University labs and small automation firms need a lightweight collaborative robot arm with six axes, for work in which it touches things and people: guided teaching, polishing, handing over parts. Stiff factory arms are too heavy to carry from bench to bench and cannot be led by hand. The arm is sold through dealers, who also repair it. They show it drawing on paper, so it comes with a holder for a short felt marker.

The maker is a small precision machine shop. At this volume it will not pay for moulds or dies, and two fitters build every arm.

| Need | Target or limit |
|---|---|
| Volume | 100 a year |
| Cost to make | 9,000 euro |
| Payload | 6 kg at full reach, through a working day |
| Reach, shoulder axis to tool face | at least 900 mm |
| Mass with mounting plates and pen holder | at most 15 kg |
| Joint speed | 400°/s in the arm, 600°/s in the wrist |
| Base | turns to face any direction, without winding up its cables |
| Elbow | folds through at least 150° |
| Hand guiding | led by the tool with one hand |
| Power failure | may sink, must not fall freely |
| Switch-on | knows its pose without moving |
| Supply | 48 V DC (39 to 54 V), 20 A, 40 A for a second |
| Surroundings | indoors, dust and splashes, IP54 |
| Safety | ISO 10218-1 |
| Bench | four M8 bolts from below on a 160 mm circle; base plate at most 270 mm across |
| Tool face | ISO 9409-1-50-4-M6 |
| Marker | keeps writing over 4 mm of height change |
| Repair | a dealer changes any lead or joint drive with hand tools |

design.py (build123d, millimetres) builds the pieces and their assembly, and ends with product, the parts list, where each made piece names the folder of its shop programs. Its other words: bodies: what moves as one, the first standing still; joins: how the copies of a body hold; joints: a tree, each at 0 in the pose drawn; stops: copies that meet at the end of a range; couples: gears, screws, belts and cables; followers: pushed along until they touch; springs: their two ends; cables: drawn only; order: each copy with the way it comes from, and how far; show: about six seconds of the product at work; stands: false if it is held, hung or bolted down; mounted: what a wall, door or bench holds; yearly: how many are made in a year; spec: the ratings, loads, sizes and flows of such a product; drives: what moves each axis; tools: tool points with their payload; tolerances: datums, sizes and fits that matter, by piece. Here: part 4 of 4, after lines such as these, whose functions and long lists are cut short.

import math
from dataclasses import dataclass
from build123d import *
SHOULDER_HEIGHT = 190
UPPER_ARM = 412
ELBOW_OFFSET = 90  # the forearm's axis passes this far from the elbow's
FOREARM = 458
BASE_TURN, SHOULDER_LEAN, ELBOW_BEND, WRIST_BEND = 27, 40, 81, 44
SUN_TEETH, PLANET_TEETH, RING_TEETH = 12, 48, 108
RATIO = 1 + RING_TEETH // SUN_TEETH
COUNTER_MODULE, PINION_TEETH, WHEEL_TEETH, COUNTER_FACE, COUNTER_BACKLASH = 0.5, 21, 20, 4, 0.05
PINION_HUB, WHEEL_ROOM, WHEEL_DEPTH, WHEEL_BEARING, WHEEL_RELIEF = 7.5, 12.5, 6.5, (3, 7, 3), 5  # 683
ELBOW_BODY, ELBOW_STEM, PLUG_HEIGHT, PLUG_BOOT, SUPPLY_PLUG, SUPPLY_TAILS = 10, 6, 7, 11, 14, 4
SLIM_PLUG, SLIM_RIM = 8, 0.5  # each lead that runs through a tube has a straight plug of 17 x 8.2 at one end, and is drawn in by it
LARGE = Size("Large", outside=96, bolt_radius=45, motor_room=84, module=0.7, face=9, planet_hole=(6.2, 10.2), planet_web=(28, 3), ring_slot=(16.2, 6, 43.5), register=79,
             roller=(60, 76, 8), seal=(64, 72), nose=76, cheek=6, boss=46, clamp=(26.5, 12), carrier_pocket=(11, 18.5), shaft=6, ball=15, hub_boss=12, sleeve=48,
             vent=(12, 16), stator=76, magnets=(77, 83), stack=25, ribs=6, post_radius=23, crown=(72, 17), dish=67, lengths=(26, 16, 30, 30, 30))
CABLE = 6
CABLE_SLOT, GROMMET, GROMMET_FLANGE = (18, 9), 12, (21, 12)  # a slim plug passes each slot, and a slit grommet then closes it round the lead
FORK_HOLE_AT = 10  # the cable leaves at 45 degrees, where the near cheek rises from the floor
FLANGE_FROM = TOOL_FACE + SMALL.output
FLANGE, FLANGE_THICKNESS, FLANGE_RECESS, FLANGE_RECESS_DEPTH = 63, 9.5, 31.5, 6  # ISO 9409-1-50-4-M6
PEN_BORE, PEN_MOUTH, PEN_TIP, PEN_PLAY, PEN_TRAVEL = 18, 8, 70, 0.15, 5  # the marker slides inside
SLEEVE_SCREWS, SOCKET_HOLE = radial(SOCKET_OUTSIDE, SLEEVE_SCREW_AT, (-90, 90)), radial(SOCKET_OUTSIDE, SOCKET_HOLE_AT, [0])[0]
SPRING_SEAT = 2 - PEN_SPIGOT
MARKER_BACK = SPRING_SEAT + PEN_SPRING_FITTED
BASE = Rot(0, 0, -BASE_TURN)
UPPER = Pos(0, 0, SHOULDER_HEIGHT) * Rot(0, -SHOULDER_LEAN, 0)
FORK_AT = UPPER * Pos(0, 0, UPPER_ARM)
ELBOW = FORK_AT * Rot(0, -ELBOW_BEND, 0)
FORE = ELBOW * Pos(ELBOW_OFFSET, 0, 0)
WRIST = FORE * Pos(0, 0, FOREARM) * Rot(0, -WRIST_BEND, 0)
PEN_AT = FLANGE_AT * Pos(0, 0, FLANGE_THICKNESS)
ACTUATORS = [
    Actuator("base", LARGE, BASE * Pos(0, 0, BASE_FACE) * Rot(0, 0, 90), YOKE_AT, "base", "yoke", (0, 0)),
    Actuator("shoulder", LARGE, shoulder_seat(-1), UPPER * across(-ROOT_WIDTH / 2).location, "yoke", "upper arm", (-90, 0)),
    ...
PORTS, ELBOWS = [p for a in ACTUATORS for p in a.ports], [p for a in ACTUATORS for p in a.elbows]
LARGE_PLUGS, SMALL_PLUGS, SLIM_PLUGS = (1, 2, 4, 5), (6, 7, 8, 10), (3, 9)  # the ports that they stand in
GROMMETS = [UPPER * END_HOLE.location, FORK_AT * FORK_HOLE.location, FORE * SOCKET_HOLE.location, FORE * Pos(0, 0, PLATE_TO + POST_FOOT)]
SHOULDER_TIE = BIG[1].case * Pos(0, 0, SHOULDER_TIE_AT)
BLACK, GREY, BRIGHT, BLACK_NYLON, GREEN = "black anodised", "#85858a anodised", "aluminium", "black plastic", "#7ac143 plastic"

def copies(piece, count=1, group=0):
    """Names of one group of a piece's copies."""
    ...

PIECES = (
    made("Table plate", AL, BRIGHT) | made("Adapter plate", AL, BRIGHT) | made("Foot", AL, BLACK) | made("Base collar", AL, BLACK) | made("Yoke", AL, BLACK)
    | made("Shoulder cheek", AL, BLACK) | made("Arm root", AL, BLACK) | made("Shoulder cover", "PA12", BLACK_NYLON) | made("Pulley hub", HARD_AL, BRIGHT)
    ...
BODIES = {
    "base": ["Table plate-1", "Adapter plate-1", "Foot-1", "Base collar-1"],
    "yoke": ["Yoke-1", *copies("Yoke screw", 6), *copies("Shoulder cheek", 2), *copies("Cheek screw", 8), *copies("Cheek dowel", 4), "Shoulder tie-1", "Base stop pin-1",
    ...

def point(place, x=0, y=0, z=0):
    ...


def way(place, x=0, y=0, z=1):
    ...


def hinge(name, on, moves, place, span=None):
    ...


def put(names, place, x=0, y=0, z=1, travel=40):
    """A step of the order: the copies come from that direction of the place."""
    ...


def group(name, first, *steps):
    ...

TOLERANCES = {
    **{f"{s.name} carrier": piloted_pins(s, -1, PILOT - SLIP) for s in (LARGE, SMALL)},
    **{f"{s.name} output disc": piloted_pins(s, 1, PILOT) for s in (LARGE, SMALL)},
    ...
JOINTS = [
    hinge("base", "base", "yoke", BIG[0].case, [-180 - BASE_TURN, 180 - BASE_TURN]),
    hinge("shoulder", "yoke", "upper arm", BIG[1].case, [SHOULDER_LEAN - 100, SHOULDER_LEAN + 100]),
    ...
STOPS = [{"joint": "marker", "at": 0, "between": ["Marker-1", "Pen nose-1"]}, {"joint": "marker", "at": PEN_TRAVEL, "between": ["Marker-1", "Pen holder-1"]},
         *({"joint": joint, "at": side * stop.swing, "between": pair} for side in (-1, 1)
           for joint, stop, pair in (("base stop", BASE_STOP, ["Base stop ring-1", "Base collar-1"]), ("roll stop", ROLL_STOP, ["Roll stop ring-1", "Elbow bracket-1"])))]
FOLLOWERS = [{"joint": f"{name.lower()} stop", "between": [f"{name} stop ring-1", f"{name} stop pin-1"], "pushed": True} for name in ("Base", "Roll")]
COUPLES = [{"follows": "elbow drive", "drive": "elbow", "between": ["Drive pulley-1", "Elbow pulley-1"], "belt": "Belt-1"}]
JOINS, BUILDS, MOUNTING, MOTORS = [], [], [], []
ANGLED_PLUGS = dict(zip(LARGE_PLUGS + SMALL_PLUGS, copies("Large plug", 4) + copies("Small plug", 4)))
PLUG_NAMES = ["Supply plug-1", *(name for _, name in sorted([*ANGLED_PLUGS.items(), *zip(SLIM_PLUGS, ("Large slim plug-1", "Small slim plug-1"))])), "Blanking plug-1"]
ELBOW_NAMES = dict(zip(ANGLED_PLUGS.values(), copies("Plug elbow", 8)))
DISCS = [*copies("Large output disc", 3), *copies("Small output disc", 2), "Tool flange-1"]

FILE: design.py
for k, a in enumerate(ACTUATORS):
    def own(piece, count=1):
        return copies(f"{a.size.name} {piece}", count, k % 3)

    def shared(piece, count=1):
        return copies(piece, count, k)

    housing, stator, magnets, hub, sun, partition, shaft_seal, ring_gear, carrier, cage, inner, outer, bearing_ring, retainer, seal, o_ring, cap = (own(p)[0] for p in (
        "housing", "stator", "rotor ring", "rotor hub", "sun shaft", "partition", "shaft seal", "ring gear", "carrier", "cage", "output bearing inner",
        "output bearing outer", "bearing ring", "retainer", "lip seal", "O-ring", "cap"))
    pinion, wheel, wheel_inner, wheel_outer, pad, board, window = (shared(p)[0] for p in (
        "Encoder pinion", "Encoder wheel", "Wheel bearing inner", "Wheel bearing outer", "Gap pad", "Drive board", "Light window"))
    inners, outers, dowels, planets, needles, pins = own("rotor bearing inner", 2), own("rotor bearing outer", 2), own("case dowel", 2), own("planet", 3), own("needle bearing", 3), own("planet pin", 3)
    shims, sockets, plugs, clamps = shared("Thrust washer", 6), shared("Socket", 2), PLUG_NAMES[2 * k:2 * k + 2], own("clamp screw", a.size.clamp[1])
    contacts, (rotor_magnet, wheel_magnet) = [*shared("Phase contact", 3), *shared("Thermistor contact", 2)], (*shared("Encoder magnet"), *shared("Wheel magnet"))
    rotor, counter = f"rotor {k + 1}", f"encoder wheel {k + 1}"

    BODIES[a.fixed] += [housing, stator, *outers, partition, shaft_seal, ring_gear, outer, bearing_ring, retainer, seal, *dowels, *own("case screw", 3), *own("mounting screw", 6), o_ring, cap,
                        wheel_outer, pad, board, *contacts, *shared("Standoff", 3), *shared("Cap screw", 3), window, *sockets, *plugs, *(ELBOW_NAMES[p] for p in plugs if p in ELBOW_NAMES)]
    BODIES[a.moving] += [carrier, DISCS[k], *clamps, cage, *pins, *shims, *own("cage screw", 3), inner]
    BODIES[rotor] = [sun, hub, magnets, *inners, pinion, rotor_magnet]
    BODIES[counter] = [wheel, wheel_inner, wheel_magnet]
    sense = -1 if a.joint == "elbow drive" else 1
    JOINTS += [hinge(rotor, a.fixed, rotor, a.case * Pos(0, 0, a.size.ball_front)), hinge(counter, a.fixed, counter, a.wheel * Pos(0, 0, WHEEL_DEPTH))]
    COUPLES += [{"follows": rotor, "drive": a.joint, "ratio": sense * RATIO, "between": [sun, planets[0]], "planet": True},
                {"follows": counter, "drive": rotor, "ratio": -PINION_TEETH / WHEEL_TEETH, "between": [wheel, pinion]}]
    for j, planet in enumerate(planets):
        name = f"planet {k + 1}.{j + 1}"
        BODIES[name] = [planet, needles[j]]
        JOINTS.append(hinge(name, a.moving, name, a.planets[j]))
        COUPLES.append({"follows": name, "drive": a.joint, "ratio": -sense * RING_TEETH / PLANET_TEETH, "between": [planet, ring_gear], "planet": True})
        JOINS += [[needles[j], planet, "press"], [pins[j], carrier, "press"]]
        BUILDS.append(group(name, planet, put(needles[j], a.case)))
    JOINS += [[stator, housing, "glue"], [magnets, hub, "glue"], [hub, sun, "press"], [pinion, sun, "press"], [rotor_magnet, pinion, "glue"], [wheel_magnet, wheel, "glue"],
              [wheel_inner, wheel, "glue"], [wheel_outer, housing, "glue"], [seal, retainer, "press"], [shaft_seal, partition, "press"], [window, cap, "glue"],
              *([d, housing, "press"] for d in dowels), *([p, board, "solder"] for p in [*contacts, *sockets]), *([p, cap, "snap"] for p in plugs)]
    JOINS += [[o, housing, "press"] for o in outers]  # and bonded, for when the housing is warm
    JOINS += [[pad, housing, "glue"]]  # it is tacky, and the board squeezes it by a seventh

    front, back = (lambda names, travel=40: put(names, a.case, z=1, travel=travel)), (lambda names, travel=40: put(names, a.case, z=-1, travel=travel))
    BUILDS += [
        group(f"partition {k + 1}", partition, front(shaft_seal)),
        group(rotor, sun, back(f"@partition {k + 1}", 60), back(hub, 60), back(magnets, 60)),
        group(counter, wheel, front([wheel_inner, wheel_outer]), back(wheel_magnet)),
        group(f"output {k + 1}", carrier, front([inner, outer]), back(bearing_ring), back(pins), back(shims[:3]), *(back(f"@planet {k + 1}.{j + 1}") for j in range(3)), back(shims[3:]),
              back(cage), back(own("cage screw", 3))),
        group(f"retainer {k + 1}", retainer, front(seal)),
        group(f"board {k + 1}", board, front(contacts), back(sockets)),
        group(f"cap {k + 1}", cap, back(window)),
        group(f"actuator {k + 1}", housing, front([inners[0], outers[0]], 60), front([inners[1], outers[1]], 60), front(stator, 60), front(f"@{rotor}", 60), back(pinion), back(rotor_magnet),
              back(f"@{counter}"), front(dowels), front(ring_gear), front(f"@output {k + 1}"), front(f"@retainer {k + 1}"), front(own("case screw", 3)), front(DISCS[k]), front(clamps),
              back(pad), back(f"@board {k + 1}"), back(shared("Standoff", 3)), back(o_ring), back(f"@cap {k + 1}"), back(shared("Cap screw", 3))),
    ]
    MOUNTING.append(front(own("mounting screw", 6)))
    MOTORS.append([stator, magnets])

JOINS += [["Tube end-1", "Upper tube-1", "glue"], ["Elbow fork-1", "Upper tube-1", "glue"], ["Forearm socket-1", "Forearm tube-1", "glue"], ["Wrist spigot-1", "Forearm tube-1", "glue"],
          ["Root bearing inner-1", "Pulley hub-1", "press"], ["Near bearing outer-1", "Arm root-1", "press"],
          *([f"Elbow bearing outer-{k}", f"Eccentric bush-{k}", "press"] for k in (1, 2)),
          ["Pod insert-1", "Short pod-1", "press"], ["Pod insert-2", "Long pod-1", "press"],  # knurled and set hot
          *([tie, "Cable sleeve-1", "tie"] for tie in copies("Cable tie", 2)), ["Fork tie-1", "Elbow fork-1", "tie"], ["Shoulder tie-1", "Large housing-2", "tie"],
          *([grommet, wall, "press"] for grommet, wall in zip(copies("Arm grommet", 4), ("Tube end-1", "Elbow fork-1", "Forearm socket-1", "Wrist post-1"))),
          *([pin, "Wrist spigot-1", "press"] for pin in copies("Wrist dowel", 2)),
          *([pin, "Arm root-1", "press"] for pin in copies("Tube end dowel", 2)), *([pin, DISCS[2], "press"] for pin in copies("Drive pulley dowel", 2)),
          *([pin, "Elbow bracket-1", "press"] for pin in copies("Elbow pulley dowel", 2)),
          *([pin, disc, "press"] for k, disc in enumerate(DISCS[:2] + DISCS[3:5]) for pin in copies("Output dowel", 2, k)),
          *([pin, "Yoke-1", "press"] for pin in [*copies("Cheek dowel", 4), "Base stop pin-1"]), ["Roll stop pin-1", "Roll hub-1", "press"], ["Belt guide-1", "Arm root-1", "press"],
          *([f"Elbow stop pin-{k}", other, "press"] for k in (1, 2) for other in ("Elbow fork-1", f"Elbow stop sleeve-{k}")),
          *([elbow, plug, "press"] for plug, elbow in ELBOW_NAMES.items())]

NEAR, FAR, DOWN = dict(y=-1, z=0), dict(y=1, z=0), dict(z=-1)
ORDER = [
    *BUILDS,
    # Both tubes are bonded in jigs, away from the robot
    group("fork", "Elbow fork-1", *(step for k, side, inward in ((1, NEAR, FAR), (2, FAR, NEAR))
                                    for step in (put(f"Elbow stop pin-{k}", UPPER, **side), put(f"Elbow stop sleeve-{k}", UPPER, **inward, travel=12)))),
    group("upper link", "Arm root-1", put(["Near bearing inner-1", "Near bearing outer-1"], UPPER, **FAR, travel=70), put("Belt guide-1", UPPER, **FAR, travel=70),
          put(copies("Tube end dowel", 2), UPPER), put("Tube end-1", UPPER), put(copies("Tube end screw", 4), UPPER, travel=150), put("Upper tube-1", UPPER, travel=110),
          put("@fork", UPPER, travel=110)),
    group("fore link", "Forearm socket-1", put("Forearm tube-1", FORE, travel=100), put("Wrist spigot-1", FORE, travel=90), put(copies("Wrist dowel", 2), FORE)),
    group("yoke", "Yoke-1", put("Base stop pin-1", BASE, **DOWN), put(copies("Shoulder buffer", 2), BASE)),
    group("roll hub", "Roll hub-1", put("Roll stop pin-1", FORE), put("Roll stop ring-1", FORE, **DOWN)),
    group("pulley hub", "Pulley hub-1", put(["Root bearing inner-1", "Root bearing outer-1"], UPPER, **FAR)),
    group("pedestal", "Base collar-1", put("@actuator 1", BASE, **DOWN, travel=100), MOUNTING[0], put("Foot-1", BASE, **DOWN), put(copies("Leg screw", 8), BASE, **DOWN)),
    group("near shoulder", "Shoulder cheek-1", put("@actuator 2", UPPER, **NEAR), MOUNTING[1], put(copies("Output dowel", 2, 1), UPPER, **FAR), put("@upper link", UPPER, **FAR),
          put(copies("Root screw", 6), UPPER, **FAR, travel=90), put("Shoulder cover-1", UPPER, **DOWN, travel=80), put(copies("Cover screw", 2), UPPER, **DOWN)),
    group("far shoulder", "Shoulder cheek-2", put("@actuator 3", UPPER, **FAR), MOUNTING[2], put("@pulley hub", UPPER, **NEAR),
          put("Drive pulley-1", UPPER, **NEAR), put(copies("Drive pulley dowel", 2), UPPER, **NEAR, travel=60), put(copies("Drive pulley screw", 6), UPPER, **NEAR, travel=60)),
    # The endless belt goes round its pulley before the bracket closes over it; it is fed down the tube, and the drive pulley slides through its other end into the near bearing
    group("elbow", "Elbow pulley-1", put("Belt-1", UPPER, **NEAR), put("Elbow bracket-1", ELBOW, 1, 0, 0, 70), put(copies("Elbow pulley dowel", 2), ELBOW, **NEAR, travel=50),
          put(copies("Elbow pulley screw", 6), ELBOW, **NEAR)),
    *(group(f"bush {k}", f"Eccentric bush-{k}", put([f"Elbow bearing inner-{k}", f"Elbow bearing outer-{k}"], UPPER, **side), put(f"Axle spacer-{k}", UPPER, **inward))
      for k, side, inward in ((1, NEAR, FAR), (2, FAR, NEAR))),
    *(group(f"lead of {plug}", plug, put(ELBOW_NAMES[plug], PORTS[k], travel=12)) for k, plug in ANGLED_PLUGS.items()),
    group("short pod", "Short pod-1", put("Pod insert-1", FORE)),
    group("long pod", "Long pod-1", put("Pod insert-2", FORE)),
    group("drums", "Wrist plate-1", put(copies("Drum spacer", 2), FORE, travel=60), put(copies("Cooling drum", 2), FORE, travel=60), put("@short pod", FORE, **DOWN),
          put("@long pod", FORE, **DOWN), put(copies("Drum screw", 2), FORE, travel=70)),
    group("hand", "Wrist bracket-1", put("@actuator 6", WRIST, **DOWN, travel=20), MOUNTING[5]),
    {"put": ["Table plate-1"]}, put("Adapter plate-1", BASE), put(copies("Adapter screw", 4), BASE), put("@pedestal", BASE), put(copies("Foot screw", 4), BASE, travel=100),
    put(copies("Output dowel", 2, 0), BASE), put("Base stop ring-1", BASE), put("@yoke", BASE), put(copies("Yoke screw", 6), BASE),
    put("@near shoulder", Location(), travel=40), put(copies("Cheek dowel", 2, 0), UPPER, **NEAR, travel=90), put(copies("Cheek screw", 4, 0), UPPER, **NEAR, travel=90),
    put("@elbow", UPPER, travel=480), put("@far shoulder", UPPER, **FAR, travel=70), put(copies("Cheek dowel", 2, 1), UPPER, **FAR, travel=90),
    put(copies("Cheek screw", 4, 1), UPPER, **FAR, travel=90),
    put("@bush 1", UPPER, **NEAR), put("@bush 2", UPPER, **FAR), put("Elbow axle-1", UPPER, **NEAR, travel=90),
    put("Axle nut-1", UPPER, **FAR), put(copies("Bush screw", 2), UPPER, 1, 0, 0), put("Belt guard-1", UPPER, 1, 0, 0, 50), put("Belt guard-2", UPPER, -1, 0, 0, 50),
    put(copies("Guard screw", 2), UPPER, travel=50),
    put("@actuator 4", FORE, **DOWN), MOUNTING[3], put(copies("Output dowel", 2, 2), FORE), put("@roll hub", FORE), put(copies("Hub screw", 6), FORE), put("@fore link", FORE),
    put(copies("Socket screw", 6), FORE), put("Cable sleeve-1", FORE, travel=330),
    *(put(screw, FORE * plane.location, travel=15) for screw, plane in zip(copies("Sleeve screw", 2), SLEEVE_SCREWS)),
    put("@drums", FORE, travel=80), put("Wrist post-1", FORE, travel=70), put(copies("Post screw", 2), FORE, travel=160),
    put("@actuator 5", FORE, **NEAR, travel=80), MOUNTING[4],
    put(copies("Output dowel", 2, 3), FORE, **FAR), put("@hand", FORE, **FAR, travel=100), put(copies("Bracket screw", 6), FORE, **FAR),
    put("Pen holder-1", WRIST), put(copies("Pen washer", 4), WRIST, travel=80), put(copies("Pen screw", 4), WRIST, travel=80),
    put("Pen spring-1", WRIST, travel=70), put("Marker-1", WRIST, travel=60), put("Pen nose-1", WRIST),
    # Two leads are drawn through the tubes on a cord, slim plug first: from the fork to the tube end, and from the socket to the post. They come out the same way
    *(put(f"@lead of {plug}" if plug in ELBOW_NAMES else plug, port, travel=24) for plug, port in zip(PLUG_NAMES, PORTS)),
    *(put(name, place, travel=15) for name, place in zip(copies("Arm grommet", 4), GROMMETS)),
    {"put": [*copies("Cable tie", 2), "Fork tie-1", "Shoulder tie-1"], "in_place": "tied"},
]

WORLD = Location()


def via(body, place, where, heading):
    return [body, point(place, *where), way(place, *Vector(heading).normalized())]


def leave(k, j, sign=1):
    """A lead's end in plug j of actuator k."""
    if 2 * k + j in SLIM_PLUGS:
        return via(ACTUATORS[k].fixed, ACTUATORS[k].ports[j], (0, 0, SLIM_PLUG), (0, 0, sign))
    return via(ACTUATORS[k].fixed, ACTUATORS[k].elbows[j], (PLUG_BOOT, 0, PLUG_HEIGHT), (sign, 0, 0))


def enter(k, j):
    return leave(k, j, -1)


def through(body, k, sign):
    """A lead's two points in grommet k; sign is 1 where it runs out at the flange."""
    return [via(body, GROMMETS[k], (0, 0, z), (0, 0, sign)) for z in (-GROMMET, 1.5)[::sign]]


def round_yoke(angle, radius, z):
    return via("yoke", Rot(0, 0, angle), (radius, 0, z), (0, 1, 0))


def round_neck(body, angle, radius, z, heading):
    return via(body, FORE * Rot(0, 0, angle), (radius, 0, z), heading)


def lead(*through, d=CABLE, finish=GREEN):
    return {"d": d, "finish": finish, "through": list(through)}


# Rails
#   48 V (39 to 54 V), 20 A, and 40 A for a second, to which the controller holds the six drives' sum: from the supply box, through its fuse, its brake chopper and two
#     contactors, by the black lead to the supply plug. It runs on in the green hybrid leads (2 x 1.5 mm2 and a shielded bus pair) through boards 1, 3, 2, 4, 5 and 6.
#   12 V, 0.3 A: each board's step-down converter, which stops under 35 V; it charges the store of the short-circuit brake, and feeds the three gate drivers through
#     a switch that the watchdog holds on. When the watchdog drops, the controller's break input takes the drivers' inputs low.
#   3.3 V, 0.1 A: each board's second step-down converter; it feeds the controller, the watchdog, the bus transceiver, the current amplifiers and both encoders.
# Loads
#   Motors 1 to 3 (25 A peak) and 4 to 6 (12 A peak), and their thermistors: the board plugs on to the stator's five pins; no wire runs inside an actuator.
#   Encoders: two chips on the board's underside face the magnets of the rotor's pinion and of its wheel. The elbow's angle is read ahead of its belt.
#     The wheel's magnet moves the rotor's reading by 0.04 degree; the wheel's steel by 0.6, the same in every turn, which a table taken at run-in removes.
#   Stop button: its safety relay has the drives halt and lower the arm; then it opens the contactors and puts the chopper's resistor across the bus, which sets every brake.
#   There are no holding brakes and no fans. Three transistors on each board short the windings within 10 ms when its controller hangs, resets, loses its 3.3 V or stops
#     on a fault, or when the bus falls under 35 V; without a supply a stored charge keeps them on for some minutes. That damps a large joint with 21 N m s/rad,
#     so the outstretched arm sinks at about 35 degrees a second, or 130 with 6 kg: it is no place to stand under.
# Each lead that crosses a joint hangs in a loop between a plug and a grommet, tie or second plug, long enough for the joint's whole range; the stops keep it from winding up.
GREEN_TAIL, BLACK_TAIL = (via("base", PORTS[0], (0, side * SUPPLY_TAILS, SUPPLY_PLUG), (0, 0, 1)) for side in (1, -1))
CABLES = [
    lead(GREEN_TAIL, via("base", WORLD, (-26, -93, 39), (-0.7, -0.6, -0.4)), via("base", WORLD, (-72, -108, 4), (-0.8, 0, -0.5))),
    lead(BLACK_TAIL, via("base", WORLD, (20, -89, 42), (1, -0.1, -0.2)), via("base", BASE, (79, -45, 37), (0.3, 1, 0)), via("base", BASE, (82, 30, 39), (0.1, 1, 0)),
         via("base", WORLD, (118, 32, 31), (0.5, 0.7, -0.5)), via("base", WORLD, (156, 62, 2.5), (1, 0.1, 0)), via("base", WORLD, (230, 50, 2.5), (1, -0.2, 0)), d=5, finish="black rubber"),
    lead(leave(0, 1), via("base", WORLD, (-39, -49, 92), (0.2, -0.5, 0.8)), via("base", WORLD, (-11, -67, 114), (1, -0.2, 0.2)), via("base", WORLD, (42, -55, 116), (0.9, 0.4, 0)),
         via("yoke", WORLD, (79, -51, 118), (1, -0.3, 0.1)), via("yoke", WORLD, (55, -103, 125), (-1, 0.3, -0.1)), via("yoke", WORLD, (20, -97, 129), (-0.9, 0.2, 0.3)),
         via("yoke", SHOULDER_TIE, (-(LARGE.outside + CABLE) / 2, 0, 0), (0, 0, 1)), via("yoke", WORLD, (22, -52, 137), (1, 0.1, -0.1)), round_yoke(-38, 70, 132),
         round_yoke(0, 72, 128), via("yoke", WORLD, (57, 78, 139), (-0.1, 1, 0.25)), enter(2, 0)),
    lead(leave(2, 1), via("yoke", WORLD, (-57, 78, 139), (-0.2, -1, -0.25)), round_yoke(180, 68, 130), via("yoke", WORLD, (-57, -78, 139), (0.2, -1, 0.25)), enter(1, 0)),
    lead(leave(1, 1), via("yoke", WORLD, (42, -113, 124), (1, 0, 0)), via("yoke", WORLD, (65, -112, 147), (0, 0.05, 1)), via("yoke", WORLD, (46, -108, 230), (-0.8, -0.1, 0.6)),
         via("yoke", WORLD, (-10, -110, 247), (-1, 0.2, -0.1)),
         via("upper arm", UPPER, (0, -84, 65), (-0.3, 0.9, 0.1)), *through("upper arm", 0, -1), via("upper arm", UPPER, (0, -5, 87), (0, 0, 1)),
         via("upper arm", FORK_AT, (FORK_HOLE_AT, -14, -82), (0, 0, 1)), *through("upper arm", 1, 1), via("upper arm", FORK_AT, (16, -47, -4), (0.1, -0.1, 1)),
         via("elbow bracket", FORE, (-8, -50, 18), (1, 0, -0.15)), via("elbow bracket", FORE, (28, -41, -6), (0.55, 0.4, -0.73)), enter(3, 1)),
    lead(leave(3, 0), round_neck("elbow bracket", 12, 47, 2, (0.1, -0.4, 0.9)), round_neck("elbow bracket", -30, 45, 28, (-0.1, -1, 0.15)), round_neck("forearm", -85, 42, 29, (0, -1, 0)),
         round_neck("forearm", -112, 42, 48, (0, 0, 1)), round_neck("forearm", -85, 40, 67, (0.1, 1, 0)), round_neck("forearm", -48, 49, 59, (0.5, 0.8, -0.35)),
         round_neck("forearm", -18, 52, 49, (-0.4, 0.9, -0.25)), *through("forearm", 2, -1), via("forearm", FORE, (-5, 0, 67), (0, 0, 1)),
         *through("forearm", 3, 1), via("forearm", FORE, (2, -6, 377), (0.3, -0.65, 0.75)), via("forearm", FORE, (17, -21, 394), (0.5, -0.35, 0.85)), enter(4, 1)),
    lead(leave(4, 0), via("forearm", FORE, (-10, -66, 400), (0.3, -0.6, -0.7)), via("forearm", FORE, (-3, -72, 372), (0, 0.2, -1)), via("forearm", FORE, (-12, -51, 355), (-0.6, 0.8, 0)),
         via("forearm", FORE, (-27, -39, 378), (-0.3, 0, 1)), via("forearm", FORE, (-40, -45, 440), (-0.2, -0.1, 1)), via("wrist", WRIST, (-19, -52, 36), (0.95, -0.1, 0.3)), enter(5, 0)),
]


def pen_at(x, y, lift=0, spin=0):
    """Joint values that stand the pen upright over that point of the table; on the paper, it presses the marker in."""
    pressed = 0 if lift else PEN_TRAVEL / 2
    out, up = math.hypot(x, y), PAPER + lift + FLANGE_FROM + FLANGE_THICKNESS + PEN_TIP - pressed - SHOULDER_HEIGHT
    span, forearm = math.hypot(out, up), math.hypot(FOREARM, ELBOW_OFFSET)
    lean = math.degrees(math.atan2(out, up) - math.acos((UPPER_ARM ** 2 + span ** 2 - forearm ** 2) / (2 * UPPER_ARM * span)))
    bend = math.degrees(math.acos((span ** 2 - UPPER_ARM ** 2 - forearm ** 2) / (2 * UPPER_ARM * forearm)) + math.atan2(ELBOW_OFFSET, FOREARM))
    angles = (math.degrees(math.atan2(-y, -x)), SHOULDER_LEAN - lean, ELBOW_BEND - bend, 0, WRIST_BEND - (180 - lean - bend), spin)
    return {joint["name"]: round(angle, 1) for joint, angle in zip(JOINTS, angles)} | {"marker": pressed}


PAPER = 0.5
STROKES = [(-640, -120), (-520, -120), (-640, 0), (-520, 0), (-640, 120), (-520, 120)]
SHOW = [
    {"move": {"base": 45, "shoulder": 25, "elbow": 15, "forearm roll": 70, "wrist pitch": -30, "tool roll": -95}, "seconds": 1.2},
    {"move": pen_at(*STROKES[0], lift=60, spin=95), "seconds": 1.3},
    *({"move": pen_at(x, y, spin=95), "seconds": 0.4} for x, y in STROKES),
    {"move": pen_at(*STROKES[-1], lift=60, spin=95), "seconds": 0.3},
    {"move": {joint["name"]: 0 for joint in JOINTS[:6]}, "seconds": 1},
]

product = {
    "name": "Lightweight six-axis carbon arm",
    "yearly": 100,
    "pieces": PIECES,
    "bodies": BODIES,
    "joins": JOINS,
    "joints": JOINTS,
    "stops": STOPS,
    "couples": COUPLES,
    "followers": FOLLOWERS,
    "springs": [{"copy": "Pen spring-1", "from": ["tool", point(PEN_AT, z=SPRING_SEAT)], "to": ["marker", point(PEN_AT, z=MARKER_BACK)]}],
    # The elbow's motor stands on the yoke, so the belt takes the forearm's moment past the shoulder: 6 kg at full reach ask 42 N m of the shoulder's motor
    # and 47 of the elbow's. That is half of their peak, but over their rating: the thermistors allow it for a minute or two, and then the brake lets the arm down.
    # For hours the motors hold 2.7 kg in any pose, and 6 kg only with the upper arm within 43 degrees of upright and the forearm within 36. "with" stands for this coupling
    "drives": [{"joint": joint, "by": motor, "rated": rated, "peak": peak, "speed": speed, "brake": False, **({"with": "shoulder"} if joint == "elbow" else {})}
               for motor, (joint, rated, peak, speed) in zip(MOTORS, [("base", 29, 92, 400), ("shoulder", 29, 92, 400), ("elbow", 28, 88, 400),
                                                                      ("forearm roll", 11.5, 30, 600), ("wrist pitch", 11.5, 30, 600), ("tool roll", 11.5, 30, 600)])],
    "tools": [{"on": "Tool flange-1", "at": point(PEN_AT), "payload_kg": 6}],
    "cables": CABLES,
    "tolerances": TOLERANCES,
    "order": ORDER,
    "show": SHOW,
    "stands": False,
    "mounted": ["Table plate-1"],
    "spec": {"grams": 13100, "volts": 48, "mates": [["Tool flange-1", "PCD 50"]]},
}
